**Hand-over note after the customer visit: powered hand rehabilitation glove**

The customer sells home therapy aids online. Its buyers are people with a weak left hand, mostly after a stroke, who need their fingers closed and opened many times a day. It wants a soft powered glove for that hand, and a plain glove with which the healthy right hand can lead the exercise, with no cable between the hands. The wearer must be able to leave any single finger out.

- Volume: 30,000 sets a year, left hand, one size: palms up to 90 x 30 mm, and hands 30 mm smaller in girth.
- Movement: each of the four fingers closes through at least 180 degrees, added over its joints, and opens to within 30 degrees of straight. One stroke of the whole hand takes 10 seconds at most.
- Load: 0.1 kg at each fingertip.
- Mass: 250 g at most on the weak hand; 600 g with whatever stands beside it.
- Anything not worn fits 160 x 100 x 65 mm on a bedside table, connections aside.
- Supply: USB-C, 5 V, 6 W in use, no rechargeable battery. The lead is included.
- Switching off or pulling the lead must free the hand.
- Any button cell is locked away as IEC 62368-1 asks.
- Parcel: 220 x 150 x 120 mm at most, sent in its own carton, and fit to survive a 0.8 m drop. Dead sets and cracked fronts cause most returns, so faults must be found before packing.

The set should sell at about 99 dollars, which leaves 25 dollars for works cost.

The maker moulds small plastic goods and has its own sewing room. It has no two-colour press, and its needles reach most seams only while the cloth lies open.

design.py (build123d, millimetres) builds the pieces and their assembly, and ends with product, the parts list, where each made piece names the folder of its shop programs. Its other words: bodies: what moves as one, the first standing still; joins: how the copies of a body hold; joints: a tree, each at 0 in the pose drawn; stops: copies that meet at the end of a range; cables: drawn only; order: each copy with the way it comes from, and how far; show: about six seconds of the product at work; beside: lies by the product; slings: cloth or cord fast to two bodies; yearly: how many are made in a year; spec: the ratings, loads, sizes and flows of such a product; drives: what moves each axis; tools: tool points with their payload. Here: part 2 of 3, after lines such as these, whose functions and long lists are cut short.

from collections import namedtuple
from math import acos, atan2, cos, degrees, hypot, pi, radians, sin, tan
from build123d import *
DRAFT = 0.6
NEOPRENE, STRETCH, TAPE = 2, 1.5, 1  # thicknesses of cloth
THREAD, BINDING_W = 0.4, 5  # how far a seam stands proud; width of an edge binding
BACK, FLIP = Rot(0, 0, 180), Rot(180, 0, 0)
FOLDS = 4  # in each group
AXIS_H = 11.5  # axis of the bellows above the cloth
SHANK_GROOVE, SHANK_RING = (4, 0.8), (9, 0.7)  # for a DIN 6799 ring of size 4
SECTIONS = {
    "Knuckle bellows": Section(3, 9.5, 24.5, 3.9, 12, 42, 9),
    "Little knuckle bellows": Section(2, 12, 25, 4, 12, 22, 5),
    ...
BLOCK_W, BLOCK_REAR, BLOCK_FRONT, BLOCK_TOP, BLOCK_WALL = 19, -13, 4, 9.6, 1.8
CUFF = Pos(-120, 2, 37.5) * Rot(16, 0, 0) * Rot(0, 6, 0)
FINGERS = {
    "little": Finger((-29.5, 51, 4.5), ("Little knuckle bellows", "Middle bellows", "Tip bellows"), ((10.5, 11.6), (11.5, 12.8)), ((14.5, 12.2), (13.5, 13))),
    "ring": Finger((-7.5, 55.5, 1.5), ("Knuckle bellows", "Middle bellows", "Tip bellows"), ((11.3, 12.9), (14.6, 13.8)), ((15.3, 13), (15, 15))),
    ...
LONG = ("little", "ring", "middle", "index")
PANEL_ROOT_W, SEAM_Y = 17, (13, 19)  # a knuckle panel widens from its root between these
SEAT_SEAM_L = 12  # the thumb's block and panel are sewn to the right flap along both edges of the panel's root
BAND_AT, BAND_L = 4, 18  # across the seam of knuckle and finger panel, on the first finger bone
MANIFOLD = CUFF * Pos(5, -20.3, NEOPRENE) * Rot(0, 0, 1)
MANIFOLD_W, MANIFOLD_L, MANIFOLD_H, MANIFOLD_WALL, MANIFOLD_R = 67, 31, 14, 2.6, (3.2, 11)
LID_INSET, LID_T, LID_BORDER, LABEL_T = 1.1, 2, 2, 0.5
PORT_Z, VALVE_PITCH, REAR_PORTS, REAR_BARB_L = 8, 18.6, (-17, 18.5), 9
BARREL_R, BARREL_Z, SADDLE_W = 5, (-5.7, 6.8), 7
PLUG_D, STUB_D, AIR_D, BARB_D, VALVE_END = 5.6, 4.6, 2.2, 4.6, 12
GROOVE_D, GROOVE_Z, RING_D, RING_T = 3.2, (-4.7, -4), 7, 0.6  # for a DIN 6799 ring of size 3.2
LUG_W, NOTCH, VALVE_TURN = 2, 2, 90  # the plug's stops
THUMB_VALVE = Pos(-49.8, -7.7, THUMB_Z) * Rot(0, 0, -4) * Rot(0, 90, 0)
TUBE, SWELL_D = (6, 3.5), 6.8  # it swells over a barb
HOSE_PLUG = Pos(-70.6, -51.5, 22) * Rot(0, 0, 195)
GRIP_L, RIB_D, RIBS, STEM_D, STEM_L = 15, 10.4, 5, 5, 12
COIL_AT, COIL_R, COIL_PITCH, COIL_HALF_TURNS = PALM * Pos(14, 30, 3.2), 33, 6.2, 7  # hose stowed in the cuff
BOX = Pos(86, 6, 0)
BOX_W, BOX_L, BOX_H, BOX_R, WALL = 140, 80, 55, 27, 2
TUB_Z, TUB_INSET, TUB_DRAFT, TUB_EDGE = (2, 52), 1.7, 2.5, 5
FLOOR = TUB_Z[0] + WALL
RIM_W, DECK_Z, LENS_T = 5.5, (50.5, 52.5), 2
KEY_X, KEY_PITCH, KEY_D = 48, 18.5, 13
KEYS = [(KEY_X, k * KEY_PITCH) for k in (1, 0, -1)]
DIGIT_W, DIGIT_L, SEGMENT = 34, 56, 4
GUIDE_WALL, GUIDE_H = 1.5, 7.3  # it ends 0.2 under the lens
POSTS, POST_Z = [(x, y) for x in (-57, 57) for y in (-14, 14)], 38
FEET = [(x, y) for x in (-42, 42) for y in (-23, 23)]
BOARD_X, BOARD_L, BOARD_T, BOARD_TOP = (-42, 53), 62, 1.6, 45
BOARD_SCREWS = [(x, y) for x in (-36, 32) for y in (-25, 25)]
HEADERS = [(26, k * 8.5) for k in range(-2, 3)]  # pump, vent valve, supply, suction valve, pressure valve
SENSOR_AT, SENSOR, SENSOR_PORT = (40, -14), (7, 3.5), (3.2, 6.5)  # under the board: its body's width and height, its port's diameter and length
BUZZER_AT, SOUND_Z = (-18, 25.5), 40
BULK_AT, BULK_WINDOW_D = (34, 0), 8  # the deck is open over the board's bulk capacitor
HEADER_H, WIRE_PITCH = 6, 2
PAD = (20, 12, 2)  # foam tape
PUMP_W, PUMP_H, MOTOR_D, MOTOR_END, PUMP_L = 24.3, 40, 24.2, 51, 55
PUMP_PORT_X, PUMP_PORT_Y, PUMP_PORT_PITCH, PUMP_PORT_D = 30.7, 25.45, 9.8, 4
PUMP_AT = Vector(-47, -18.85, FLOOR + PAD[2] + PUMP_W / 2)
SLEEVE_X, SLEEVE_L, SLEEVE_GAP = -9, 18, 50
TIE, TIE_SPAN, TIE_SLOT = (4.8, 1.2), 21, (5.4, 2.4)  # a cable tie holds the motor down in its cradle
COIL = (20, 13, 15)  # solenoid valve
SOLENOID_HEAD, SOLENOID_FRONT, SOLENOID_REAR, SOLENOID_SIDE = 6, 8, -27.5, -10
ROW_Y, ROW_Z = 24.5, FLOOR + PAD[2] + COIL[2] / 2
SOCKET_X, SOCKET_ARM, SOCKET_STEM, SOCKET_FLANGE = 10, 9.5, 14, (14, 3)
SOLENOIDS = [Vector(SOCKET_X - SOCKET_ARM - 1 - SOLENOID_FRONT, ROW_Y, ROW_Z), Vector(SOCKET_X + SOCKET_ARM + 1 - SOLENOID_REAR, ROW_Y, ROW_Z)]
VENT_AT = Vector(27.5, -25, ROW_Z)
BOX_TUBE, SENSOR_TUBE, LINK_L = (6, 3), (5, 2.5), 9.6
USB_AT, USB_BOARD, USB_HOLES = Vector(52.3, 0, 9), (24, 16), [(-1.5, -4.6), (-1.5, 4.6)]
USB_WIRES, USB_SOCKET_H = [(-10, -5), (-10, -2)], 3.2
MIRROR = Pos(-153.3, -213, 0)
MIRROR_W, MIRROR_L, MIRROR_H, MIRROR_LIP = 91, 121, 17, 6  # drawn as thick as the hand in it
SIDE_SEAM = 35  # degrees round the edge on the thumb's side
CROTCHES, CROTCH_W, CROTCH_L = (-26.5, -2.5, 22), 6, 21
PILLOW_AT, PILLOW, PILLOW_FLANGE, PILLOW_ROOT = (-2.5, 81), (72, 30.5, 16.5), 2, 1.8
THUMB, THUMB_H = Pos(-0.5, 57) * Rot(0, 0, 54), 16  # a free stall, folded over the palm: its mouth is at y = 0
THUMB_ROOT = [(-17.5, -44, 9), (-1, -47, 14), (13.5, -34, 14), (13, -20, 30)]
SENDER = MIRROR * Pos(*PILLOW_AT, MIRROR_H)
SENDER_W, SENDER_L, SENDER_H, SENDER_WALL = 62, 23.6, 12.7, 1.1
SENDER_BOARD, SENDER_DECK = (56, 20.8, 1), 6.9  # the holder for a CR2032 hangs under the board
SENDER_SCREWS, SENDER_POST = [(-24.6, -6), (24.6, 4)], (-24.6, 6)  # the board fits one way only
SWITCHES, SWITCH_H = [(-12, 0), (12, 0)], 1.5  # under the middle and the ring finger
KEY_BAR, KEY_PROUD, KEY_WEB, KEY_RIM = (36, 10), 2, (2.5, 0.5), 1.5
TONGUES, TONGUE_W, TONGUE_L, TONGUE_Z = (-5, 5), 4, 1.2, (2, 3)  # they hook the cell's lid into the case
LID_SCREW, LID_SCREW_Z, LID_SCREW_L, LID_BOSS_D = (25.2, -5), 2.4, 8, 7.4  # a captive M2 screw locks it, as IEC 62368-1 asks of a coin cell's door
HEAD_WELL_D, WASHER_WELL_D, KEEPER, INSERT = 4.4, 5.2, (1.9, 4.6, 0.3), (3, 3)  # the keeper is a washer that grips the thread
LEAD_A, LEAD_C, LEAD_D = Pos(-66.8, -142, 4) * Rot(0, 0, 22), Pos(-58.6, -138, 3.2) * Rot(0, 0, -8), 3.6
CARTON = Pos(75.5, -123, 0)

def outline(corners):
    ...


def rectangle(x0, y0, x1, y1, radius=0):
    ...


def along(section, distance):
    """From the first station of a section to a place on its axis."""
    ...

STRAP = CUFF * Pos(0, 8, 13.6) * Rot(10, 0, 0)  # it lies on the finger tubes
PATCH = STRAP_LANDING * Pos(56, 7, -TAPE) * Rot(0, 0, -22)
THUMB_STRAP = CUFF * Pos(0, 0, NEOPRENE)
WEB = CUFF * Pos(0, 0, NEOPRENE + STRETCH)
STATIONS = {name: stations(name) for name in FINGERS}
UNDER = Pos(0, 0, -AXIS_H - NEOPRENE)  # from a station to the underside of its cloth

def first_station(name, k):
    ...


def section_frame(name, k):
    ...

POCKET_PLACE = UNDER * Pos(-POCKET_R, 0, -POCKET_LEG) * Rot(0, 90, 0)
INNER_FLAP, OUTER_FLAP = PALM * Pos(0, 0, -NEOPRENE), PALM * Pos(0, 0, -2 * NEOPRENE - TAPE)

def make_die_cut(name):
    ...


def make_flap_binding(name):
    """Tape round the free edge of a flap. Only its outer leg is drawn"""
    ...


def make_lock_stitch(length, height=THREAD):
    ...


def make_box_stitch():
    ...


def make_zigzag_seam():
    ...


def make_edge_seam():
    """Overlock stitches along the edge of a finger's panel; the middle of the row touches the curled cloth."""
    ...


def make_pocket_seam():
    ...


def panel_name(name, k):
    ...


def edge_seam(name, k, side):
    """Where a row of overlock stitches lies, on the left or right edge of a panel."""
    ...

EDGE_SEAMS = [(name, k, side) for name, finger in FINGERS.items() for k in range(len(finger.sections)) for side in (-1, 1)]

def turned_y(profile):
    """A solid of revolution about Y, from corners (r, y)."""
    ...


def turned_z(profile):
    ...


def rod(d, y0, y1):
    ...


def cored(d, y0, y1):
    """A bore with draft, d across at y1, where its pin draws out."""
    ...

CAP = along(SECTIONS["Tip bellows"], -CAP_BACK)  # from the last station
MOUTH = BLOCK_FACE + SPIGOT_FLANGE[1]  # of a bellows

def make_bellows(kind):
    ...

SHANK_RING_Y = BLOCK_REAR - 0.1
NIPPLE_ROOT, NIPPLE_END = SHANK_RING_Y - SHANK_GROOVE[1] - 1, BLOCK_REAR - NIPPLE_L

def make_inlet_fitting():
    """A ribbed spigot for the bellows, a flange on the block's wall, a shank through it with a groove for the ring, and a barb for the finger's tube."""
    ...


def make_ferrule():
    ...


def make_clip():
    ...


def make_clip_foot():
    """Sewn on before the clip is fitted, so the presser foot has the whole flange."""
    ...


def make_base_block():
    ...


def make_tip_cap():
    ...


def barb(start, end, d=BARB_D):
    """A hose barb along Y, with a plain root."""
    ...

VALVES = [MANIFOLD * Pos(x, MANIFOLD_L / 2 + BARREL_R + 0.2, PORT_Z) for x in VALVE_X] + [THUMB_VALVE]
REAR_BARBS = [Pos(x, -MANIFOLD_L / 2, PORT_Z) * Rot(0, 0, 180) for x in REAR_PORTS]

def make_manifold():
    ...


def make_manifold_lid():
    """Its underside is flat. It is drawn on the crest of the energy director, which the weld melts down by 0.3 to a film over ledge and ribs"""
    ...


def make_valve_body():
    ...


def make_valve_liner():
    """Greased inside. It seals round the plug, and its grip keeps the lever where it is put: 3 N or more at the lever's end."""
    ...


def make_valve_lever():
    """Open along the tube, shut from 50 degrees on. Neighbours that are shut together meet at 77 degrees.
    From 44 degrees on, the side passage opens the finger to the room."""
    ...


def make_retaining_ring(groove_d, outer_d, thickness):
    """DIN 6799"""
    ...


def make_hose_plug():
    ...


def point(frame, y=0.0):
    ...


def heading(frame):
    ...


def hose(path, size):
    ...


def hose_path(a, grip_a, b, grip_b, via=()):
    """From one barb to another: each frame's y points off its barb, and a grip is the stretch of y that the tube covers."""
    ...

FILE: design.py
VALVE_GRIP, NIPPLE_GRIP, BARB_GRIP = (BARREL_R + 0.5, VALVE_END), (-NIPPLE_ROOT, -NIPPLE_END), (0.5, REAR_BARB_L)


def make_finger_tube(name):
    return hose(hose_path(VALVES[list(FINGERS).index(name)], VALVE_GRIP, STATIONS[name][0] * BACK, NIPPLE_GRIP), TUBE)


def make_thumb_loop():
    via = [(-92, -63, 23), (-80, -73.5, 16), (-66, -68.5, 14), (-54.8, -47, 16.5)]
    return hose(hose_path(MANIFOLD * REAR_BARBS[1], BARB_GRIP, THUMB_VALVE * BACK, VALVE_GRIP, via), TUBE)


def make_supply_hose():
    start, plug = MANIFOLD * REAR_BARBS[0], HOSE_PLUG * BACK
    ends = [point(COIL_AT * Pos(-COIL_R * (-1) ** k, 0, COIL_PITCH * k / 2)) for k in range(COIL_HALF_TURNS + 1)]
    coil = [Edge.make_tangent_arc(a, heading(COIL_AT) * (-1) ** k, b) for k, (a, b) in enumerate(zip(ends, ends[1:]))]
    down = Edge.make_spline([point(start, REAR_BARB_L), (-130.5, -55.5, 17), (-128.5, -44, 5), (-134, -8, 9), ends[0]], [heading(start), heading(COIL_AT)], scale=False)
    out = Edge.make_spline([ends[-1], (-76.5, 5, 27.5), (-80.5, -18, 22.5), point(plug, REAR_BARB_L)], [-heading(COIL_AT), -heading(plug)], scale=False)
    return hose([Edge.make_line(point(start, BARB_GRIP[0]), down @ 0), down, *coil, out, Edge.make_line(out @ 1, point(plug, BARB_GRIP[0]))], TUBE)


# ---------------------------------------------------------------- pump box

def box_plan(inset, z):
    return Pos(0, 0, z) * outline(rectangle(inset - BOX_W / 2, inset - BOX_L / 2, BOX_W / 2 - inset, BOX_L / 2 - inset, BOX_R - inset))


def tub_body(wall=0.0):
    with BuildPart(mode=Mode.PRIVATE) as body:
        extrude(box_plan(TUB_INSET + wall, TUB_Z[1]), TUB_Z[0] + wall - TUB_Z[1], taper=TUB_DRAFT)
        fillet(body.edges().group_by(Axis.Z)[0], TUB_EDGE - wall)
    return body.part


def boss(at, d, z0, z1):
    """A drafted boss from its root at z0 to its end, d across, at z1."""
    plane = Plane((*at, z0), z_dir=(0, 0, z1 - z0))
    return Solid.make_cone(d / 2 + abs(z1 - z0) * tan(radians(DRAFT)), d / 2, abs(z1 - z0), plane)


def rib(x, y, w, l, top):
    return Solid.extrude_taper(Pos(x, y, FLOOR - 0.5) * Face.make_rect(w, l), (0, 0, top - FLOOR + 0.5), DRAFT)


SOCKET = Pos(SOCKET_X, ROW_Y, ROW_Z)
USB_Z = USB_AT.Z + BOARD_T + USB_SOCKET_H / 2
USB_WALL = BOX_W / 2 - TUB_INSET - (TUB_Z[1] - USB_Z) * tan(radians(TUB_DRAFT))
SCREW_WELLS = [boss(at, 6.6, TUB_Z[0], POST_Z - WALL) for at in POSTS]


def air_port():
    return SOCKET * rod(STEM_D + 0.8, SOCKET_ARM - 0.5, 50)


def sound_holes():
    return [Pos(BUZZER_AT[0] + x, 0, SOUND_Z) * rod(2, BOX_L / 2 - 5, 50) for x in (-4, 0, 4)]


def usb_port():
    """Mouth for a USB Type-C receptacle, with a recess for the plug's overmould"""
    with BuildPart(mode=Mode.PRIVATE) as port:
        with BuildSketch(Plane((USB_WALL - WALL - 0.3, 0, USB_Z), x_dir=(0, 1, 0), z_dir=(1, 0, 0))):
            RectangleRounded(9.6, 3.9, 1)
        extrude(amount=8)
        with BuildSketch(Plane((USB_WALL - 1.2, 0, USB_Z), x_dir=(0, 1, 0), z_dir=(1, 0, 0))):
            RectangleRounded(13, 7, 2.5)
        extrude(amount=6.9)
    return port.part


def make_tub():
    cradle_r, wall_y = MOTOR_D / 2 + PAD[2] - 0.3, ROW_Y + SOCKET_ARM
    (flange_w, flange_t), slot_top = SOCKET_FLANGE, ROW_Z + SOCKET_FLANGE[0] / 2 + 0.5
    with BuildPart() as fittings:
        add([rib(SLEEVE_X + dx, PUMP_AT.Y - 0.5, 1.5, 2 * cradle_r + 6, PUMP_AT.Z - 1) for dx in (-5, 5)])
        add(Pos(SLEEVE_X, PUMP_AT.Y, PUMP_AT.Z) * Rot(0, 0, 90) * rod(2 * cradle_r, -SLEEVE_L / 2, SLEEVE_L / 2), mode=Mode.SUBTRACT)
        add([rib(PUMP_AT.X - 1.8, -5, 1.3, 16, 14), rib(PUMP_AT.X + 10, PUMP_AT.Y + PUMP_H - PUMP_W / 2 + 1.8, 14, 1.3, 14)])
        add([rib(s.X - 13, ROW_Y - COIL[1] / 2 - 0.9, 14, 1.3, 11) for s in SOLENOIDS])
        add(rib(VENT_AT.X - COIL[1] / 2 - 0.9, VENT_AT.Y + 13, 1.3, 14, 11))
        add(rib(SOCKET_X, wall_y + 1.5, flange_w + 1, 3, slot_top))  # the air socket's flange drops into a slot: seat, sill, two guides and their lips
        add(rib(SOCKET_X, wall_y - flange_t / 2, flange_w + 1, flange_t + 1, ROW_Z - flange_w / 2 - 0.15))
        for side in (-1, 1):
            add(rib(SOCKET_X + side * (flange_w / 2 + 0.85), wall_y - 0.8, 1.6, 7.6, slot_top))
            add(rib(SOCKET_X + side * (flange_w / 2 - 0.6), wall_y - flange_t - 0.8, 3.6, 1.6, slot_top))
        add([boss((USB_AT.X + x, y), 4.6, FLOOR - 0.5, USB_AT.Z) for x, y in USB_HOLES])
        add([boss(at, 9.6, FLOOR - 0.5, POST_Z) for at in POSTS])
        add(tub_body(WALL / 2), mode=Mode.INTERSECT)
    with BuildPart() as part:
        add(tub_body())
        add(tub_body(WALL), mode=Mode.SUBTRACT)
        add(fittings.part)
        add([*SCREW_WELLS, air_port(), usb_port(), *sound_holes()], mode=Mode.SUBTRACT)
        with Locations([(*at, POST_Z) for at in POSTS]):
            Hole(1.6, WALL + 0.1)
        with Locations([(USB_AT.X + x, y, USB_AT.Z) for x, y in USB_HOLES]):
            Hole(0.85, 5.7)
        with BuildSketch(Plane.XY.offset(TUB_Z[0])):  # the pump breathes through these, and its tie passes under the floor
            with Locations((9.5, -17)), GridLocations(5, 1, 4, 1):
                SlotOverall(18, 3, rotation=90)
            with Locations((SLEEVE_X, PUMP_AT.Y)), GridLocations(1, TIE_SPAN + TIE_SLOT[1], 1, 2):
                Rectangle(*TIE_SLOT)
        extrude(amount=WALL + 0.3, mode=Mode.SUBTRACT)
    return part.part


def make_rim():
    under, deck = DECK_Z
    with BuildPart() as part:
        extrude(box_plan(0, under), BOX_H - under, taper=1)
        fillet(part.edges().group_by(Axis.Z)[-1], 2)
        extrude(box_plan(RIM_W, deck), BOX_H - deck, mode=Mode.SUBTRACT)
        chamfer(part.faces().sort_by(Axis.Z)[-1].inner_wires()[0].edges(), 0.5)
        extrude(box_plan(TUB_INSET - 0.15, under) - box_plan(TUB_INSET + WALL + 0.25, under), TUB_Z[1] - under, mode=Mode.SUBTRACT)
        add([boss(at, 5.8, under, POST_Z) for at in POSTS])
        add([boss(at, 4.8, under, BOARD_TOP) for at in BOARD_SCREWS])
        with BuildSketch(Plane.XY.offset(ROW_Z + SOCKET_FLANGE[0] / 2 + 0.1)):  # a finger keeps the air socket down in its slot
            with Locations((SOCKET_X, ROW_Y + SOCKET_ARM - SOCKET_FLANGE[1] / 2)):
                Rectangle(8, 1.4)
        extrude(amount=under - ROW_Z - SOCKET_FLANGE[0] / 2, taper=-DRAFT)
        add([boss(at, 2.1, POST_Z, under - 1) for at in POSTS], mode=Mode.SUBTRACT)
        add([boss(at, 1.65, BOARD_TOP, under + 0.6) for at in BOARD_SCREWS], mode=Mode.SUBTRACT)
        with BuildSketch(Plane.XY.offset(under)):  # windows for the digit, the touch springs and the bulk capacitor
            RectangleRounded(DIGIT_W + 2 * GUIDE_WALL + 0.3, DIGIT_L + 2 * GUIDE_WALL + 0.3, 1.5)
            with Locations(KEYS):
                Circle(5.2)
            with Locations(BULK_AT):
                Circle(BULK_WINDOW_D / 2)
        extrude(amount=deck - under, mode=Mode.SUBTRACT)
    return part.part


def make_lens():
    with BuildPart() as part:
        extrude(box_plan(RIM_W + 0.15, 0), LENS_T)
        chamfer(part.edges().group_by(Axis.Z)[0], 0.3)
        with BuildSketch(Plane.XY.offset(LENS_T)):  # touch keys: mode, power, strength
            with Locations(KEYS[0], KEYS[2]):
                Circle(KEY_D / 2)
            with Locations(KEYS[1]):
                RectangleRounded(KEY_D + 0.5, KEY_D - 0.5, 4)
        extrude(amount=-0.4, taper=45, mode=Mode.SUBTRACT)
    return part.part


SEGMENT_X, SEGMENT_Y = (DIGIT_W - SEGMENT) / 2, (DIGIT_L - SEGMENT) / 2


def make_light_guide():
    inner = DIGIT_W - 2 * SEGMENT - 2 * GUIDE_WALL
    with BuildPart() as part:
        with BuildSketch():
            RectangleRounded(DIGIT_W + 2 * GUIDE_WALL, DIGIT_L + 2 * GUIDE_WALL, 1.5)
        extrude(amount=GUIDE_H, taper=DRAFT)
        with BuildSketch():
            with GridLocations(1, SEGMENT_Y, 1, 3):
                RectangleRounded(inner, SEGMENT, 0.8)
            with GridLocations(2 * SEGMENT_X, (DIGIT_L + GUIDE_WALL) / 2, 2, 2):
                RectangleRounded(SEGMENT, (DIGIT_L - GUIDE_WALL) / 2, 0.8)
            with GridLocations(1, SEGMENT_Y, 1, 2):  # room for parts on the board
                RectangleRounded(inner, SEGMENT_Y - SEGMENT - 2 * GUIDE_WALL, 0.8)
        extrude(amount=GUIDE_H, taper=DRAFT, mode=Mode.SUBTRACT)
    return part.part


def bare_board(corners, thickness, holes, d):
    with BuildPart() as part:
        extrude(outline(corners), thickness)
        with Locations([(*at, thickness) for at in holes]):
            Hole(d / 2)
    return part.part


MAIN_OUTLINE = rectangle(BOARD_X[0], -BOARD_L / 2, BOARD_X[1], BOARD_L / 2, 5)
USB_OUTLINE = rectangle(-USB_BOARD[0] / 2, -USB_BOARD[1] / 2, USB_BOARD[0] / 2, USB_BOARD[1] / 2, 1)
SENDER_OUTLINE = rectangle(-SENDER_BOARD[0] / 2, -SENDER_BOARD[1] / 2, SENDER_BOARD[0] / 2, SENDER_BOARD[1] / 2, 1.5)


def make_main_board():
    return bare_board(MAIN_OUTLINE, BOARD_T, BOARD_SCREWS, 2.7)


def make_usb_board():
    return bare_board(USB_OUTLINE, BOARD_T, USB_HOLES, 2.7)


def make_touch_spring():
    """9 long when free: the lens presses it down by 1.5."""
    height = DECK_Z[1] - BOARD_TOP
    with BuildPart() as part:
        add(turned_z([(1.4, 0), (1.9, 0), (4.5, height), (4, height)]))
    return part.part


def make_header():
    """JST PH, two poles, hanging under the board."""
    with BuildPart() as part:
        Box(4.5, 5.9, HEADER_H, align=(Align.CENTER, Align.CENTER, Align.MAX))
        with BuildSketch(Plane.XY.offset(-HEADER_H)):
            Rectangle(3.4, 4.8)
            with Locations((2, 0)):
                Rectangle(1, 1.2)
        extrude(amount=4.6, mode=Mode.SUBTRACT)
    return part.part


def make_lead_plug():
    with BuildPart() as part:
        with BuildSketch(Plane.XY.offset(-HEADER_H)):
            Rectangle(3.44, 4.84)  # its friction lock
            with Locations((1.9, 0)):  # key
                Rectangle(0.6, 1.1)
        extrude(amount=4.6)
        with Locations((0, 0, -HEADER_H)):
            Box(4.5, 5.8, 2, align=(Align.CENTER, Align.CENTER, Align.MAX))
    return part.part


def make_pressure_sensor():
    """It hangs under the board, its port downward."""
    (width, height), (port_d, port_l) = SENSOR, SENSOR_PORT
    with BuildPart() as part:
        Box(width, width, height, align=(Align.CENTER, Align.CENTER, Align.MAX))
        with GridLocations(width + 1.6, 2.54, 2, 3):
            Box(1.8, 0.5, 0.3, align=(Align.CENTER, Align.CENTER, Align.MAX))
        add(turned_z([(0.5, -height), (port_d / 2, -height), (port_d / 2, 1 - height - port_l), (port_d / 2 - 0.3, -height - port_l), (0.5, -height - port_l)]))
    return part.part


ALONG_X, UPRIGHT = Rot(0, 0, -90), Rot(90, 0, 0)
PUMP_PORTS = [Pos(0, PUMP_PORT_Y, z) * ALONG_X for z in (-PUMP_PORT_PITCH / 2, PUMP_PORT_PITCH / 2)]  # outlet, inlet
PUMP_TAGS = [(PUMP_L - 1, y, 0) for y in (-8.8, 8.8)]


def make_pump():
    """Diaphragm pump, lying on its side; the origin is on the motor's axis."""
    half = PUMP_W / 2
    with BuildPart() as part:
        with Locations((0, -half, 0)):
            Box(PUMP_W, PUMP_H, PUMP_W, align=(Align.MIN, Align.MIN, Align.CENTER))
        with Locations([(x, PUMP_H - half, z) for x in (0, PUMP_W) for z in (-half, half)]):
            Box(10.6, 3.2, 10.6, mode=Mode.SUBTRACT)
        add([Pos(half + x, 0, z) * rod(4, PUMP_H - half - 2, PUMP_H - half - 0.3) for x in (-9.4, 9.4) for z in (-9.4, 9.4)])
        add([ALONG_X * rod(MOTOR_D, PUMP_W - 1, MOTOR_END), ALONG_X * rod(6.4, MOTOR_END, MOTOR_END + 2)])
        with Locations(PUMP_TAGS):
            with Locations((1, 0, 0)):
                Box(PUMP_L - MOTOR_END, 2.8, 0.5, align=(Align.MAX, Align.CENTER, Align.CENTER))
        add([port * barb(PUMP_W - 1, PUMP_PORT_X, PUMP_PORT_D) for port in PUMP_PORTS])
        add([port * rod(2.2, half, PUMP_PORT_X) for port in PUMP_PORTS], mode=Mode.SUBTRACT)
        with Locations((half, PUMP_PORT_Y, 0)):  # the chamber over the diaphragm
            Box(12, 2.6, 13, mode=Mode.SUBTRACT)
    return part.part


def make_pump_tie():
    """Round the motor's sleeve and the strip of floor between two slots; the origin is on the motor's axis."""
    width, thickness = TIE
    with BuildPart() as part:
        with BuildSketch(Plane.YZ) as band:
            Circle(MOTOR_D / 2 + PAD[2] - 0.3)
            with Locations((0, TUB_Z[0] - PUMP_AT.Z + 0.25)):
                Rectangle(TIE_SPAN, 0.5)
            make_hull()
            inside = band.sketch_local
            offset(amount=thickness)
            add(inside, mode=Mode.SUBTRACT)
        extrude(amount=width / 2, both=True)
        with Locations(Rot(-50, 0, 0) * Pos(0, 0, MOTOR_D / 2 + PAD[2])):  # its head
            Box(width + 2.5, 6, 5, align=(Align.CENTER, Align.CENTER, Align.MIN))
    return part.part


def make_solenoid():
    """3/2 valve: the side port is common, the front port opens with current, the rear one without."""
    head = SOLENOID_HEAD / 2
    with BuildPart() as part:
        with Locations((-head, 0, 0)):
            Box(*COIL, align=(Align.MAX, Align.CENTER, Align.CENTER))
        with GridLocations(1, 2 * COIL[1] - 2, 1, 2), Locations((-head - COIL[0] / 2, 0, 0)):
            Box(COIL[0] - 3, COIL[1], COIL[2] - 2.4, mode=Mode.SUBTRACT)
        Box(SOLENOID_HEAD, 11, 11)
        add([ALONG_X * barb(0, SOLENOID_FRONT, PUMP_PORT_D), BACK * ALONG_X * barb(COIL[0], -SOLENOID_REAR, PUMP_PORT_D), BACK * barb(0, -SOLENOID_SIDE, PUMP_PORT_D)])
        add([ALONG_X * rod(2, SOLENOID_REAR, SOLENOID_FRONT), rod(2.1, SOLENOID_SIDE, 0)], mode=Mode.SUBTRACT)
    return part.part


def make_relief_valve():
    with BuildPart() as part:
        add([turned_y([(0, -15), (4, -15, 0.8), (4, -5, 0.8), (0, -5)]), barb(-6, 0, PUMP_PORT_D)])
        add(rod(2, -8, 0), mode=Mode.SUBTRACT)
    return part.part


def socket_bore():
    return turned_y([(0, 0), (1.1, 0), (1.1, 2), (STEM_D / 2 + 0.1, 2), (STEM_D / 2 + 0.16, SOCKET_ARM - 1.9), (3.7, SOCKET_ARM - 1.9), (3.7, SOCKET_ARM), (0, SOCKET_ARM)])


SOCKET_ARMS = [Rot(0, 0, 90), ALONG_X, Pos(0, -SOCKET_STEM, 0) * ALONG_X]  # pressure valve, suction valve, vent valve
SOCKET_TAIL = Pos(0, -SOCKET_STEM, 0) * BACK  # pressure sensor


def socket_passages():
    stem = turned_y([(0, -SOCKET_STEM - 1), (0.95, -SOCKET_STEM - 1), (1.1, 0.5), (0, 0.5)])
    return [socket_bore(), stem, SOCKET_TAIL * cored(1.3, 0, SOCKET_ARM), *[arm * cored(1.85, 0, SOCKET_ARM) for arm in (*SOCKET_ARMS, UPRIGHT)]]


def make_air_socket():
    """Takes the hose plug's 5 mm stem, and joins the three solenoid valves, the relief valve and the sensor to it."""
    flange_w, flange_t = SOCKET_FLANGE
    with BuildPart() as part:
        with BuildSketch():
            with Locations((0, SOCKET_ARM - flange_t / 2)):
                Rectangle(flange_w, flange_t)
        extrude(amount=flange_w / 2, both=True, taper=DRAFT)
        add(turned_y([(0, -SOCKET_STEM - 3.2), (2.8, -SOCKET_STEM - 3.2), (2.8, -3.2), (4.1, 1.5), (4.1, SOCKET_ARM - 1), (0, SOCKET_ARM - 1)]))
        add([arm * barb(1.5, SOCKET_ARM, PUMP_PORT_D + 0.2) for arm in SOCKET_ARMS])
        add(SOCKET_TAIL * barb(1.5, SOCKET_ARM, PUMP_PORT_D - 0.3))
        add(turned_z([(0, 1.5), (2.2, 1.5), (1.9, SOCKET_ARM), (0, SOCKET_ARM)]))  # relief valve
        add(socket_passages(), mode=Mode.SUBTRACT)
    return part.part


def make_link_tube():
    return hose([Edge.make_line((0, -LINK_L / 2, 0), (0, LINK_L / 2, 0))], BOX_TUBE)


def make_pump_tube(k):
    via = [[], [(12, 6, 23), (32, 4.5, 21.5), (44, 5, 16.5)]][k]
    return hose(hose_path(Pos(PUMP_AT) * PUMP_PORTS[k], (PUMP_W + 0.5, PUMP_PORT_X), Pos(SOLENOIDS[k]) * BACK, (5.8, -SOLENOID_SIDE), via), BOX_TUBE)


VENT = Pos(VENT_AT) * ALONG_X * FLIP
SOCKET_GRIP = (SOCKET_ARM - 4.3, SOCKET_ARM)


def make_vent_tube():
    return hose(hose_path(SOCKET * SOCKET_ARMS[2], SOCKET_GRIP, VENT * BACK * ALONG_X, (-SOLENOID_REAR - 4.2, -SOLENOID_REAR)), BOX_TUBE)


def make_sensor_tube():
    """Long enough to be pushed onto the sensor before the top is lowered."""
    port = Pos(*SENSOR_AT, BOARD_TOP - BOARD_T - SENSOR[1]) * Rot(-90, 0, 0)
    via = [(14, -10, 13), (15.5, -21, 15), (20, -29, 23), (31, -28.5, 25.5), (39, -19.5, 26.5)]
    return hose(hose_path(SOCKET * SOCKET_TAIL, SOCKET_GRIP, port, (1, SENSOR_PORT[1]), via), SENSOR_TUBE)


def make_o_ring():
    with BuildPart() as part:
        Torus((4.5 + 1.5) / 2, 1.5 / 2)
    return part.part


def make_foot():
    with BuildPart() as part:
        Cone(3.35, 4, 2, align=(Align.CENTER, Align.CENTER, Align.MAX))
    return part.part


def make_screw(d, length, head_d, head_h):
    with BuildPart() as part:
        add(turned_z([(0, -length), (0.1 * d, -length), (d / 2, 0.8 * d - length), (d / 2, 0), (head_d / 2, 0), (head_d / 2, 0.58 * head_h), (head_d / 3, head_h), (0, head_h)]))
        with Locations((0, 0, head_h)):
            Box(d, 0.22 * d, head_h, mode=Mode.SUBTRACT)
            Box(0.22 * d, d, head_h, mode=Mode.SUBTRACT)
    return part.part


# ---------------------------------------------------------------- mirror glove and lead

def pillow(inset=0.0):
    """The bulge of the palm pocket; the form runs on past its mouth."""
    x, y = PILLOW[0] / 2 - PILLOW_FLANGE - inset, PILLOW[1] / 2 - PILLOW_FLANGE - inset
    with BuildPart(mode=Mode.PRIVATE) as body:
        extrude(outline(rectangle(-x - 15, -y, x, y, 4 - inset)), PILLOW[2] - inset, taper=1)
        fillet(body.edges().group_by(Axis.Z)[-1], 3.5 - inset)
    return body.part


def make_palm_pocket():
    """Sewn on three sides. It grips the sender, which is pushed out of the open end to change its cell."""
    with BuildPart() as part:
        with Locations((-PILLOW[0] / 2, 0, 0)):
            Box(2 * PILLOW[0], PILLOW[1], STRETCH, align=(Align.CENTER, Align.CENTER, Align.MIN))
        add(pillow())
        add(pillow(STRETCH), mode=Mode.SUBTRACT)
        fillet(part.faces().sort_by(Axis.Z)[0].inner_wires()[0].edges(), PILLOW_ROOT)
        split(bisect_by=Plane.YZ.offset(-PILLOW[0] / 2))
    return part.part


def thumb_form(inset=0.0):
    """The top of the thumb stall; the form runs on past its mouth."""
    plan = outline([(-12, 14, 7), *THUMB_ROOT, (10, 14, 7)])
    with BuildPart(mode=Mode.PRIVATE) as body:
        extrude(Face(plan.outer_wire().offset_2d(-inset)) if inset else plan, THUMB_H - inset, dir=(0, 0, 1))
        fillet(body.edges().group_by(Axis.Z)[-1], 6.5 - inset)
    return body.part


def make_mirror_thumb():
    with BuildPart() as part:
        add(thumb_form())
        add(thumb_form(STRETCH), mode=Mode.SUBTRACT)
        split(bisect_by=Plane.XZ)
    return part.part


def make_sender_case():
    board_top = SENDER_DECK + SENDER_BOARD[2]
    with BuildPart() as part:
        with BuildSketch():
            RectangleRounded(SENDER_W, SENDER_L, 3)
        extrude(amount=SENDER_H, taper=1)
        fillet(part.edges().group_by(Axis.Z)[-1], 1.2)
        with BuildSketch():
            RectangleRounded(SENDER_W - 2 * SENDER_WALL, SENDER_L - 2 * SENDER_WALL, 3 - SENDER_WALL)
        extrude(amount=SENDER_H - SENDER_WALL, taper=1, mode=Mode.SUBTRACT)
        add([boss(at, 4.5, SENDER_H - SENDER_WALL, board_top) for at in SENDER_SCREWS])
        add([boss(at, 1.65, board_top, SENDER_H - 0.7) for at in SENDER_SCREWS], mode=Mode.SUBTRACT)
        add(boss(LID_SCREW, INSERT[0] + 2.6, SENDER_H - SENDER_WALL, board_top))
        with Locations((*LID_SCREW, board_top)):  # for the heat-set insert
            Cylinder(INSERT[0] / 2 - 0.03, INSERT[1] + 1, align=(Align.CENTER, Align.CENTER, Align.MIN), mode=Mode.SUBTRACT)
        with Locations([(-SENDER_W / 2, y, TONGUE_Z[0]) for y in TONGUES]):  # windows for the lid's tongues
            Box(4 * SENDER_WALL, TONGUE_W + 0.6, TONGUE_Z[1] - TONGUE_Z[0] + 0.3, align=(Align.CENTER, Align.CENTER, Align.MIN), mode=Mode.SUBTRACT)
        with BuildSketch(Plane.XY.offset(SENDER_H)):
            RectangleRounded(KEY_BAR[0] + 0.6, KEY_BAR[1] + 0.6, 3.3)
        extrude(amount=-SENDER_WALL, mode=Mode.SUBTRACT)
    return part.part


LID_END = SENDER_W / 2 - SENDER_WALL - 0.3


def make_sender_lid():
    """The door to the cell opens only with a screwdriver. The keeper lets the screw back out of its insert, but not out of the lid."""
    (low, high), web = TONGUE_Z, LID_SCREW_Z + SENDER_WALL
    tongue = [(-LID_END, 0), (SENDER_WALL + 0.2 - LID_END, 0), (SENDER_WALL - LID_END, high), (0.3 - LID_END - TONGUE_L, high), (-LID_END - TONGUE_L, high - 0.3), (-LID_END - TONGUE_L, low), (-LID_END, low)]
    head, washer = HEAD_WELL_D / 2, WASHER_WELL_D / 2
    with BuildPart() as part:
        with BuildSketch():
            RectangleRounded(2 * LID_END, SENDER_L - 2 * SENDER_WALL - 0.3, 1.8)
        extrude(amount=SENDER_WALL)
        add([boss(SENDER_POST, 2, SENDER_WALL, SENDER_DECK), boss(LID_SCREW, LID_BOSS_D, SENDER_WALL, SENDER_DECK)])
        add(Pos(*LID_SCREW) * turned_z([(0, 0), (head + 0.1, 0), (head, LID_SCREW_Z), (1.1, LID_SCREW_Z), (1.1, web), (washer, web), (washer + 0.1, SENDER_DECK), (0, SENDER_DECK)]), mode=Mode.SUBTRACT)
        with BuildSketch(*[Plane.XZ.offset(y) for y in TONGUES]):
            Polygon(*tongue, align=None)
        extrude(amount=TONGUE_W / 2, both=True)
    return part.part


def make_lid_screw():
    with BuildPart() as part:  # ISO 7045 M2
        add(turned_z([(0, -LID_SCREW_L), (0.75, -LID_SCREW_L), (1, 0.25 - LID_SCREW_L), (1, 0), (2, 0), (2, 0.7), (1.2, 1.6), (0, 1.6)]))
        with Locations((0, 0, 1.6)):
            Box(2, 0.45, 1.8, mode=Mode.SUBTRACT)
            Box(0.45, 2, 1.8, mode=Mode.SUBTRACT)
    return part.part


def make_keeper():
    with BuildPart() as part:
        with BuildSketch():
            Circle(KEEPER[1] / 2)
            Circle(KEEPER[0] / 2, mode=Mode.SUBTRACT)
        extrude(amount=-KEEPER[2])
    return part.part

def make_insert():
    with BuildPart() as part:
        with BuildSketch():
            Circle(INSERT[0] / 2)
            Circle(1, mode=Mode.SUBTRACT)
        extrude(amount=-INSERT[1])
    return part.part


def key_plan(out):
    return outline(rectangle(-KEY_BAR[0] / 2 - out, -KEY_BAR[1] / 2 - out, KEY_BAR[0] / 2 + out, KEY_BAR[1] / 2 + out, 3))


def make_sender_key():
    """A rubber bar across the palm, on a thin web: 0.7 of its 2 mm of travel clicks either switch. Its origin is under the case's roof, which squeezes its rim onto the board."""
    (span, web), board = KEY_WEB, SENDER_DECK + SENDER_BOARD[2] + SENDER_WALL - SENDER_H
    with BuildPart() as part:
        extrude(key_plan(span + KEY_RIM), board - 0.2, taper=1)
        extrude(Pos(0, 0, -web) * key_plan(span), board, taper=-1, mode=Mode.SUBTRACT)
        extrude(key_plan(0), SENDER_WALL + KEY_PROUD, taper=1)
        fillet(part.edges().group_by(Axis.Z)[-1], 1)
        add([boss(at, 4, -web, board + SWITCH_H + 0.3) for at in SWITCHES])
    return part.part


def make_sender_board():
    return bare_board(SENDER_OUTLINE, SENDER_BOARD[2], [*SENDER_SCREWS, LID_SCREW], 2.5)


def make_overmould(width, height, length):
    """A plug's grip and bend relief; the cable leaves at the origin."""
    with BuildPart() as part:
        with BuildSketch(Plane.XZ.offset(-8)):
            RectangleRounded(width, height, 2.5)
        extrude(amount=-length)
        fillet(part.edges().group_by(Axis.Y)[0], 1.5)
        add(turned_y([(0, 0), (2.3, 0), (2.9, 8), (0, 8)]))
    return part.part


def make_shell_a():
    with BuildPart() as part:  # USB Type-A plug, 12 x 4.5
        with BuildSketch(Plane.XZ):
            RectangleRounded(12, 4.5, 0.5)
            with Locations((0, 0.95)):
                Rectangle(11.4, 2, mode=Mode.SUBTRACT)
        extrude(amount=-13)
        with Locations((-3.1, 7, 2.25), (3.1, 7, 2.25)):
            Box(2.5, 2, 1, mode=Mode.SUBTRACT)
    return part.part


def make_shell_c():
    with BuildPart() as part:  # USB Type-C plug, 8.25 x 2.4
        with BuildSketch(Plane.XZ):
            SlotOverall(8.25, 2.4)
            SlotOverall(6.9, 1.2, mode=Mode.SUBTRACT)
        extrude(amount=-7.5)
    return part.part


def make_lead():
    hank = [(-64.3, -150, 5.8), (-58.6, -165, 7.5), (-57.4, -178, 8.5), (-63.5, -186.5, 8), (-72, -184, 7), (-75, -173, 6), (-71.5, -158, 5.5), (-68.3, -147, 8.8),
            (-67, -130, 10.2), (-67.5, -111, 10), (-58, -100.5, 5), (-46, -107, 2.4), (-46, -123, 3), (-52.5, -138, 7), (-56.6, -148, 7), (-52.5, -164, 2.8), (-51.3, -180, 2.3),
            (-57.5, -191.5, 2.3), (-67.5, -191, 2.3), (-69.5, -178, 2.3), (-66, -162, 2.3), (-60.8, -148, 2.6)]
    path = Edge.make_spline([point(LEAD_A), *map(Vector, hank), point(LEAD_C)], [-heading(LEAD_A), heading(LEAD_C)], scale=False)
    with BuildPart() as part:
        with BuildSketch(Plane(path @ 0, z_dir=path % 0)):
            Circle(LEAD_D / 2)
        sweep(path=path)
    return part.part


def make_lead_tie():
    with BuildPart() as part:
        with BuildSketch(Plane.XZ):
            RectangleRounded(18, 11.6, 4.5)
            RectangleRounded(16.8, 10.4, 3.9, mode=Mode.SUBTRACT)
        extrude(amount=1, both=True)
    return part.part


BELLOWS = [(name, k, section) for name, finger in FINGERS.items() for k, section in enumerate(finger.sections)]
CLIPS = [(name, k) for name in FINGERS for k in range(1, len(STATIONS[name]) - 1)]
PADS = [Pos(s.X - 13, ROW_Y, FLOOR) for s in SOLENOIDS] + [Pos(PUMP_AT.X + PUMP_W / 2, PUMP_AT.Y + y, FLOOR) for y in (-3, 18)] + [Pos(VENT_AT.X, VENT_AT.Y + 13, FLOOR) * ALONG_X]
LINKS = [SOCKET * arm * Pos(0, SOCKET_ARM + 0.5, 0) for arm in (*SOCKET_ARMS[:2], UPRIGHT)]


def sections_of(kind):
    return [section_frame(name, k) for name, k, section in BELLOWS if section == kind]


def copies(shape, places):
    return [place * shape for place in places]


if __name__ == "__main__":
    assembly = Compound(children=[
        CUFF * make_die_cut("Cuff"),  # Cuff-1
        CUFF * Pos(0, 0, -TAPE) * make_die_cut("Lining"),  # Lining-1
        OUTER_FLAP * make_die_cut("Left flap"),  # Left flap-1
        INNER_FLAP * make_die_cut("Right flap"),  # Right flap-1
        OUTER_FLAP * make_flap_binding("Left flap"),  # Left binding-1
        INNER_FLAP * make_flap_binding("Right flap"),  # Right binding-1
        OUTER_FLAP * Pos(0, 0, NEOPRENE) * make_die_cut("Cuff hook"),  # Cuff hook-1
        STRAP * make_die_cut("Hand strap"),  # Hand strap-1
        THUMB_STRAP * make_die_cut("Thumb strap"),  # Thumb strap-1
        WEB * make_die_cut("Thumb web"),  # Thumb web-1
        PATCH * make_die_cut("Hook patch"),  # Hook patch-1
        *copies(make_box_stitch(), [PATCH * Pos(0, 0, TAPE + STRETCH), WEB * Pos(52.5, 22, 0) * Rot(0, 0, -28)]),  # Box stitch
        *copies(make_zigzag_seam(), [WEB * Pos(70, 70, STRETCH) * Rot(0, 0, 5)] + [CUFF * Pos(x, 22.5, -TAPE) * Rot(0, 0, 90) * FLIP for x in (-23.5, -1, 21.5)]),  # Zigzag seam
        *copies(make_edge_seam(), [edge_seam(*row) for row in EDGE_SEAMS]),  # Edge seam
        section_frame("little", 0) * UNDER * make_die_cut("Little knuckle panel"),  # Little knuckle panel-1
        section_frame("ring", 0) * UNDER * make_die_cut("Ring knuckle panel"),  # Ring knuckle panel-1
        section_frame("middle", 0) * UNDER * make_die_cut("Middle knuckle panel"),  # Middle knuckle panel-1
        section_frame("index", 0) * UNDER * make_die_cut("Index knuckle panel"),  # Index knuckle panel-1
        section_frame("thumb", 0) * UNDER * make_die_cut("Thumb knuckle panel"),  # Thumb knuckle panel-1
        *copies(make_lock_stitch(SEAT_SEAM_L, NEOPRENE), [section_frame("thumb", 0) * UNDER * Pos(s * (PANEL_ROOT_W / 2 + 0.3), BLOCK_REAR, 0) for s in (-1, 1)]),  # Seat seam
        section_frame("little", 1) * UNDER * make_die_cut("Little finger panel"),  # Little finger panel-1
        section_frame("ring", 1) * UNDER * make_die_cut("Ring finger panel"),  # Ring finger panel-1
        section_frame("middle", 1) * UNDER * make_die_cut("Middle finger panel"),  # Middle finger panel-1
        section_frame("index", 1) * UNDER * make_die_cut("Index finger panel"),  # Index finger panel-1
        *copies(make_die_cut("Tip panel"), [section_frame(name, -1) * UNDER for name in FINGERS]),  # Tip panel
        *copies(make_die_cut("Finger pocket"), [section_frame(name, -1) * POCKET_PLACE for name in FINGERS]),  # Finger pocket
        *copies(make_die_cut("Finger band"), [section_frame(name, 1) * along(SECTIONS["Middle bellows"], BAND_AT) * Pos(0, 0, -0.35) * POCKET_PLACE for name in LONG]),  # Finger band
        *copies(make_bellows("Little knuckle bellows"), sections_of("Little knuckle bellows")),  # Little knuckle bellows
        *copies(make_bellows("Knuckle bellows"), sections_of("Knuckle bellows")),  # Knuckle bellows
        *copies(make_bellows("Thumb knuckle bellows"), sections_of("Thumb knuckle bellows")),  # Thumb knuckle bellows
        *copies(make_bellows("Middle bellows"), sections_of("Middle bellows")),  # Middle bellows
        *copies(make_bellows("Tip bellows"), sections_of("Tip bellows")),  # Tip bellows
        *copies(make_inlet_fitting(), [STATIONS[name][0] for name in FINGERS]),  # Inlet fitting
        *copies(make_ferrule(), [STATIONS[name][0] * Pos(0, MOUTH, 0) for name in FINGERS]),  # Ferrule
        *copies(make_retaining_ring(SHANK_GROOVE[0], *SHANK_RING), [STATIONS[name][0] * Pos(0, SHANK_RING_Y, 0) * UPRIGHT * ALONG_X for name in FINGERS]),  # Inlet ring
        *copies(make_base_block(), [STATIONS[name][0] for name in FINGERS]),  # Base block
        *copies(make_tip_cap(), [STATIONS[name][-1] * CAP for name in FINGERS]),  # Tip cap
        *copies(make_clip(), [STATIONS[name][k] for name, k in CLIPS]),  # Clip
        *copies(make_clip_foot(), [STATIONS[name][k] for name, k in CLIPS]),  # Clip foot
        MANIFOLD * make_manifold(),  # Manifold-1
        MANIFOLD * Pos(0, 0, MANIFOLD_H - LID_T) * make_manifold_lid(),  # Manifold lid-1
        MANIFOLD * Pos(0, 0, MANIFOLD_H) * make_die_cut("Label"),  # Label-1
        *copies(make_valve_body(), VALVES),  # Valve body
        *copies(make_valve_liner(), VALVES),  # Valve liner
        *copies(make_valve_lever(), VALVES),  # Valve lever
        *copies(make_retaining_ring(GROOVE_D, RING_D, RING_T), [valve * Pos(0, 0, GROOVE_Z[0]) * ALONG_X for valve in VALVES]),  # Valve ring
        make_finger_tube("little"),  # Little tube-1
        make_finger_tube("ring"),  # Ring tube-1
        make_finger_tube("middle"),  # Middle tube-1
        make_finger_tube("index"),  # Index tube-1
        make_finger_tube("thumb"),  # Thumb tube-1
        make_thumb_loop(),  # Thumb loop-1
        make_supply_hose(),  # Supply hose-1
        HOSE_PLUG * make_hose_plug(),  # Hose plug-1
        BOX * make_tub(),  # Tub-1
        BOX * make_rim(),  # Rim-1
        BOX * Pos(0, 0, DECK_Z[1]) * make_lens(),  # Lens-1
        BOX * Pos(0, 0, BOARD_TOP) * make_light_guide(),  # Light guide-1
        BOX * Pos(0, 0, BOARD_TOP - BOARD_T) * make_main_board(),  # Main board-1
        BOX * Pos(USB_AT) * make_usb_board(),  # USB board-1
        *copies(make_touch_spring(), [BOX * Pos(*at, BOARD_TOP) for at in KEYS]),  # Touch spring
        *copies(make_header(), [BOX * Pos(*at, BOARD_TOP - BOARD_T) for at in HEADERS]),  # Header
        *copies(make_lead_plug(), [BOX * Pos(*at, BOARD_TOP - BOARD_T) for at in HEADERS]),  # Lead plug
        BOX * Pos(*SENSOR_AT, BOARD_TOP - BOARD_T) * make_pressure_sensor(),  # Pressure sensor-1
        BOX * Pos(PUMP_AT) * make_pump(),  # Pump-1
        BOX * Pos(SLEEVE_X, PUMP_AT.Y, PUMP_AT.Z) * make_pump_tie(),  # Pump tie-1
        BOX * Pos(SLEEVE_X, PUMP_AT.Y, PUMP_AT.Z) * ALONG_X * Rot(0, 0, 90) * Rot(180 + SLEEVE_GAP / 2, 0, 0) * Pos(0, 0, -MOTOR_D / 2 - PAD[2]) * make_die_cut("Motor sleeve"),  # Motor sleeve-1
        *copies(make_die_cut("Foam pad"), [BOX * place for place in PADS]),  # Foam pad
        *copies(make_solenoid(), [BOX * Pos(at) for at in SOLENOIDS] + [BOX * VENT]),  # Solenoid valve
        BOX * SOCKET * make_air_socket(),  # Air socket-1
        BOX * SOCKET * Pos(0, SOCKET_ARM - 1, 0) * Rot(90, 0, 0) * make_o_ring(),  # O-ring-1
        BOX * SOCKET * UPRIGHT * BACK * Pos(0, -SOCKET_ARM - 1, 0) * make_relief_valve(),  # Relief valve-1
        *copies(make_link_tube(), [BOX * place for place in LINKS]),  # Link tube
        BOX * make_pump_tube(0),  # Pressure tube-1
        BOX * make_pump_tube(1),  # Suction tube-1
        BOX * make_vent_tube(),  # Vent tube-1
        BOX * make_sensor_tube(),  # Sensor tube-1
        *copies(make_screw(2.9, 9.5, 5.5, 2.4), [BOX * Pos(*at, POST_Z - WALL) * FLIP for at in POSTS]),  # Case screw
        *copies(make_screw(2.2, 6.5, 4.2, 1.8), [BOX * Pos(*at, BOARD_TOP - BOARD_T) * FLIP for at in BOARD_SCREWS] + [BOX * Pos(USB_AT) * Pos(*at, BOARD_T) for at in USB_HOLES]),  # Board screw
        *copies(make_foot(), [BOX * Pos(*at, TUB_Z[0]) for at in FEET]),  # Rubber foot
        MIRROR * Pos(0, 0, MIRROR_H - STRETCH) * make_die_cut("Mirror palm"),  # Mirror palm-1
        MIRROR * Pos(0, 0, STRETCH) * make_die_cut("Mirror back"),  # Mirror back-1
        MIRROR * make_die_cut("Mirror tab"),  # Mirror tab-1
        *copies(make_die_cut("Fourchette"), [MIRROR * Pos(x + CROTCH_W / 2, MIRROR_L - CROTCH_L + CROTCH_W / 2, MIRROR_H) * BACK * Rot(0, 90, 0) for x in CROTCHES]),  # Fourchette
        MIRROR * Pos(0, 0, MIRROR_H) * make_die_cut("Binding"),  # Binding-1
        MIRROR * Pos((MIRROR_W - MIRROR_H) / 2, BINDING_W - 1, MIRROR_H + TAPE) * Rot(0, 0, 90) * make_lock_stitch(MIRROR_W - MIRROR_H),  # Binding seam-1
        MIRROR * Pos((MIRROR_W - MIRROR_H) / 2, BINDING_W, MIRROR_H / 2) * Rot(0, SIDE_SEAM, 0) * Pos(0, 0, MIRROR_H / 2) * make_lock_stitch(MIRROR_L - BINDING_W),  # Side seam-1
        SENDER * make_palm_pocket(),  # Palm pocket-1
        SENDER * Pos(0, 0, STRETCH) * make_pocket_seam(),  # Pocket seam-1
        MIRROR * THUMB * Pos(0, 0, MIRROR_H) * make_die_cut("Thumb gusset"),  # Thumb gusset-1
        MIRROR * THUMB * Pos(0, 0, MIRROR_H + STRETCH) * make_mirror_thumb(),  # Mirror thumb-1
        SENDER * make_sender_case(),  # Sender case-1
        SENDER * Pos(0, 0, SENDER_DECK) * make_sender_board(),  # Sender board-1
        SENDER * make_sender_lid(),  # Sender lid-1
        SENDER * Pos(0, 0, SENDER_H - SENDER_WALL) * make_sender_key(),  # Sender key-1
        *copies(make_screw(2.2, 4.5, 4.2, 1.8), [SENDER * Pos(*at, SENDER_DECK) * FLIP for at in SENDER_SCREWS]),  # Sender screw
        SENDER * Pos(*LID_SCREW, SENDER_DECK + SENDER_BOARD[2]) * FLIP * make_insert(),  # Lid insert-1
        SENDER * Pos(*LID_SCREW, SENDER_DECK) * make_keeper(),  # Screw keeper-1
        SENDER * Pos(*LID_SCREW, LID_SCREW_Z) * FLIP * make_lid_screw(),  # Lid screw-1
        make_lead(),  # USB lead-1
        LEAD_A * make_overmould(16, 8, 20),  # USB-A grip-1
        LEAD_A * Pos(0, 28, 0) * make_shell_a(),  # USB-A shell-1
        LEAD_C * make_overmould(12, 6.4, 17),  # USB-C grip-1
        LEAD_C * Pos(0, 25, 0) * make_shell_c(),  # USB-C shell-1
        Pos(-62.6, -147, 5.8) * make_lead_tie(),  # Lead tie-1
        CARTON * make_die_cut("Carton"),  # Carton-1
    ])


# ---------------------------------------------------------------- product

def copy(piece, number):
    return f"{piece}-{number + 1}"


def every(piece, count):
    return [copy(piece, k) for k in range(count)]


def number(name):
    return list(FINGERS).index(name)


def bellows_copy(name, k):
    kind = FINGERS[name].sections[k]
    return copy(kind, [b[:2] for b in BELLOWS if b[2] == kind].index((name, k)))


def panel_copy(name, k):
    return copy(panel_name(name, k), number(name) if panel_name(name, k) == "Tip panel" else 0)


def fittings(name, station):
    """What sits at a station; the last of them is sewn to the cloth."""
    if (name, station) in CLIPS:
        return [copy(piece, CLIPS.index((name, station))) for piece in ("Clip", "Clip foot")]
    return [copy("Tip cap" if station else "Base block", number(name))]


def xyz(vector):
    return [round(v, 3) for v in vector]


def way(frame, direction):
    return xyz(Plane(frame).from_local_coords(direction) - frame.position)


UP, DOWN, FRONT, REAR, LEFT, RIGHT = (0, 0, 1), (0, 0, -1), (0, 1, 0), (0, -1, 0), (-1, 0, 0), (1, 0, 0)


def put(names, frame=Location(), direction=UP, travel=40):
    return {"put": [names] if isinstance(names, str) else names, "from": way(frame, direction), "travel": travel}


# Range from the relaxed pose: a long finger goes from 22 to 253 degrees of curl, the little one to 203, the thumb to 120.
JOINT_NAMES = {3: ("knuckle", "middle joint", "end joint"), 2: ("knuckle", "end joint")}
RANGES = {name: [(-24, 52), (-30, 56), (-30, 39)] for name in LONG} | {"little": [(-20, 36), (-30, 40), (-30, 25)], "thumb": [(-26, 24), (-30, 27)]}
WORKING, RELIEF = (0.07, 0.055), (0.09, 0.06)  # N/mm2 of pressure, which closes the hand, and of suction, which opens it
FOLD_AREA, FOLD_RATES = 179, (1.7, 0.6)  # mm2 that the air pushes on; N that a fold takes for each mm it is stretched, and squeezed
ARM = AXIS_H + NEOPRENE / 2  # from the cloth to the axis of the bellows
THICK_HAND = 3  # its joints lie this much deeper, and ask more of folds and cloth
STROKE_S = 4
VALVE_SHUT = 75  # shut, with room for the next lever
OPPOSED, OPPOSING_SLANT = 40, 45  # the thumb's swing in front of the palm; its axis slants this far from square to the cuff's side toward the thumb's tip


def torque(pressures, section, angles):
    """N m left for a thick finger, after what the folds take, at the end of the weaker of its two strokes."""
    travels = [radians(abs(angle)) * (AXIS_H + NEOPRENE + section.depth + THICK_HAND) / (section.groups * FOLDS) for angle in angles[::-1]]
    return round(min(p * FOLD_AREA - rate * travel for p, rate, travel in zip(pressures, FOLD_RATES, travels)) * ARM / 1000, 3)


SEAT_SEAMS = every("Seat seam", 2)

bodies, joins, joints, slings, drives = {"hand": ["Cuff-1"], "thumb seat": list(SEAT_SEAMS)}, [], [], [], []
panel_steps, fitting_steps, pocket_steps, bellows_steps = [], [], [], []

# The empty glove lies flat. On a hand, the soft flap that seats the thumb's actuator turns with the ball of the thumb, which the strap through the web
# holds in front of the palm: the thumb then curls toward the little finger, under the closing fingers.
seat = STATIONS["thumb"][0] * Pos(0, NIPPLE_END, 0) * Rot(-OPPOSING_SLANT, 0, 0)
joints.append({"name": "thumb base", "type": "hinge", "on": "hand", "moves": "thumb seat", "at": xyz(seat.position), "axis": way(seat, DOWN),
               "range": [0, OPPOSED], "flexes": "Thumb tube-1", "holds_by": "hand", "lifted": True})
slings.append(["Right flap-1", "hand", "thumb seat"])
for name, finger in FINGERS.items():
    link, frames, root = "thumb seat" if name == "thumb" else "hand", STATIONS[name], bellows_copy(name, 0)
    inlet, ferrule, ring = (copy(piece, number(name)) for piece in ("Inlet fitting", "Ferrule", "Inlet ring"))
    bodies[link] += [*fittings(name, 0), inlet, ferrule, ring]
    stretches = [{"put": [root]}]
    for k, kind in enumerate(finger.sections):
        section, first, bellows, panel = SECTIONS[kind], first_station(name, k), bellows_copy(name, k), panel_copy(name, k)
        joint, past, last = f"{name} {JOINT_NAMES[len(finger.sections)][k]}", first + int(section.joint // section.pitch) + 1, first + section.groups
        moving, angles = f"{name} link {k + 1}", RANGES[name][k]
        bodies[moving] = [c for n in range(past, last + 1) for c in fittings(name, n)]
        bodies[link] += [c for n in range(first + 1, past) for c in fittings(name, n)] + [bellows]
        bodies[moving].append(panel)
        hinge = frames[first] * along(section, section.joint) * UNDER * Pos(0, 0, -section.depth)
        joints.append({"name": joint, "type": "hinge", "on": link, "moves": moving, "at": xyz(hinge.position), "axis": way(hinge, LEFT),
                       "range": list(angles), "flexes": bellows, "lifted": True})
        joints[-1] |= {"after": {"thumb base": OPPOSED}} if name == "thumb" else {}
        rated, peak = (torque(pressures, section, angles) for pressures in (WORKING, RELIEF))
        drives.append({"joint": joint, "by": [bellows, fittings(name, last)[0]], "rated": rated, "peak": peak, "speed": round((angles[1] - angles[0]) / STROKE_S)})
        slings.append([panel, link, moving])
        joins += [[fittings(name, n)[-1], panel, "sew"] for n in range(first, last + 1)]
        joins += [[fittings(name, n)[0], bellows, "snap"] for n in range(max(first, 1), last + 1)]
        panel_steps.append(put(panel, frames[first], FRONT if k else UP, 15))
        if k:
            joins.append([panel_copy(name, k - 1), panel, "sew"])
            stretches.append(put(bellows, frames[first], FRONT, 15))
        if kind == "Tip bellows":
            pocket = copy("Finger pocket", number(name))
            bodies[link].append(pocket)
            slings.append([pocket, link, moving])
            joins += [[pocket, panel_copy(name, n), "sew"] for n in (k - 1, k)]
            pocket_steps.append(put(pocket, frames[first], DOWN, 15))
        if kind == "Middle bellows":
            band = copy("Finger band", number(name))
            bodies[link].append(band)
            joins += [[band, panel_copy(name, n), "sew"] for n in (k - 1, k)]
            pocket_steps.append(put(band, frames[first], DOWN, 15))
        link = moving
    joins += [[inlet, root, "press"], [ferrule, root, "crimp"], [ring, inlet, "snap"], [ring, fittings(name, 0)[0], "snap"]]
    joins += [[*fittings(name, n), "snap"] for n in range(1, last)]
    joins += [[panel_copy(name, 0), "Cuff-1", "sew"]] if name in LONG else [[seam, layer, "sew"] for seam in SEAT_SEAMS for layer in (*fittings(name, 0), panel_copy(name, 0), "Right flap-1")]
    fitting_steps += [put(fittings(name, n)[-1], frame, UP, 15) for n, frame in enumerate(frames)]
    # The fitting is crimped in and the bellows leak-tested on the bench; then the fitting goes through the block, and the button through the cap.
    path = [way(frames[0], (0, BLOCK_FRONT - NIPPLE_END + 1, 0)), way(frames[last // 2], (0, 0, 40))]
    bellows_steps += [{"group": f"{name} bellows", "steps": [*stretches, *[put(piece, frames[0], REAR, 15) for piece in (ferrule, inlet)]]},
                      {"put": [f"@{name} bellows"], "path": path}, put(ring, frames[0], UP, 12)]
    bellows_steps += [put(fittings(name, n)[0], frames[n], UP, 20) for n in range(1, last)]
for n, (name, k, side) in enumerate(EDGE_SEAMS):
    bodies[f"{name} link {k + 1}"].append(copy("Edge seam", n))
    joins.append([copy("Edge seam", n), panel_copy(name, k), "sew"])
    pocket_steps.append(put(copy("Edge seam", n), edge_seam(name, k, side), UP, 3))

LINING_SEAMS = every("Zigzag seam", 4)[1:]
MIRROR_GLOVE = ["Mirror palm-1", "Mirror back-1", "Binding-1", "Palm pocket-1", "Thumb gusset-1", *every("Fourchette", 3), "Side seam-1", "Mirror tab-1", "Mirror thumb-1", "Pocket seam-1", "Binding seam-1"]
LEAD_PARTS = ["USB lead-1", "USB-A grip-1", "USB-A shell-1", "USB-C grip-1", "USB-C shell-1"]
SENDER_PARTS = ["Sender case-1", "Lid insert-1", "Sender key-1", "Sender board-1", *every("Sender screw", 2), "Screw keeper-1", "Sender lid-1", "Lid screw-1"]
SOCKET_TUBES = {"Link tube-1": "Solenoid valve-1", "Link tube-2": "Solenoid valve-2", "Link tube-3": "Relief valve-1", "Vent tube-1": "Solenoid valve-3", "Sensor tube-1": "Pressure sensor-1"}
TUBES, valve_groups = [f"{name.title()} tube-1" for name in FINGERS], []
for k, (name, valve) in enumerate(zip(FINGERS, VALVES)):
    body, liner, lever, ring = (copy(f"Valve {piece}", k) for piece in ("body", "liner", "lever", "ring"))
    bodies[f"{name} lever"] = [lever, ring]
    joints.append({"name": f"{name} valve", "type": "hinge", "on": "hand", "moves": f"{name} lever", "at": xyz(valve.position), "axis": way(valve, UP),
                   "range": [0, VALVE_TURN], "holds_by": [lever, liner]})
    joins += [[TUBES[k], body, "press"], [TUBES[k], copy("Inlet fitting", k), "press"], [liner, body, "press"], [ring, lever, "snap"]]
    joins += [[body, "Manifold-1", "glue"]] if name in LONG else []
    valve_groups.append({"group": f"{name} valve", "steps": [{"put": [body]}, put(liner, valve, UP, 15), put(lever, valve, UP, 20), put(ring, valve, FRONT, 12)]})
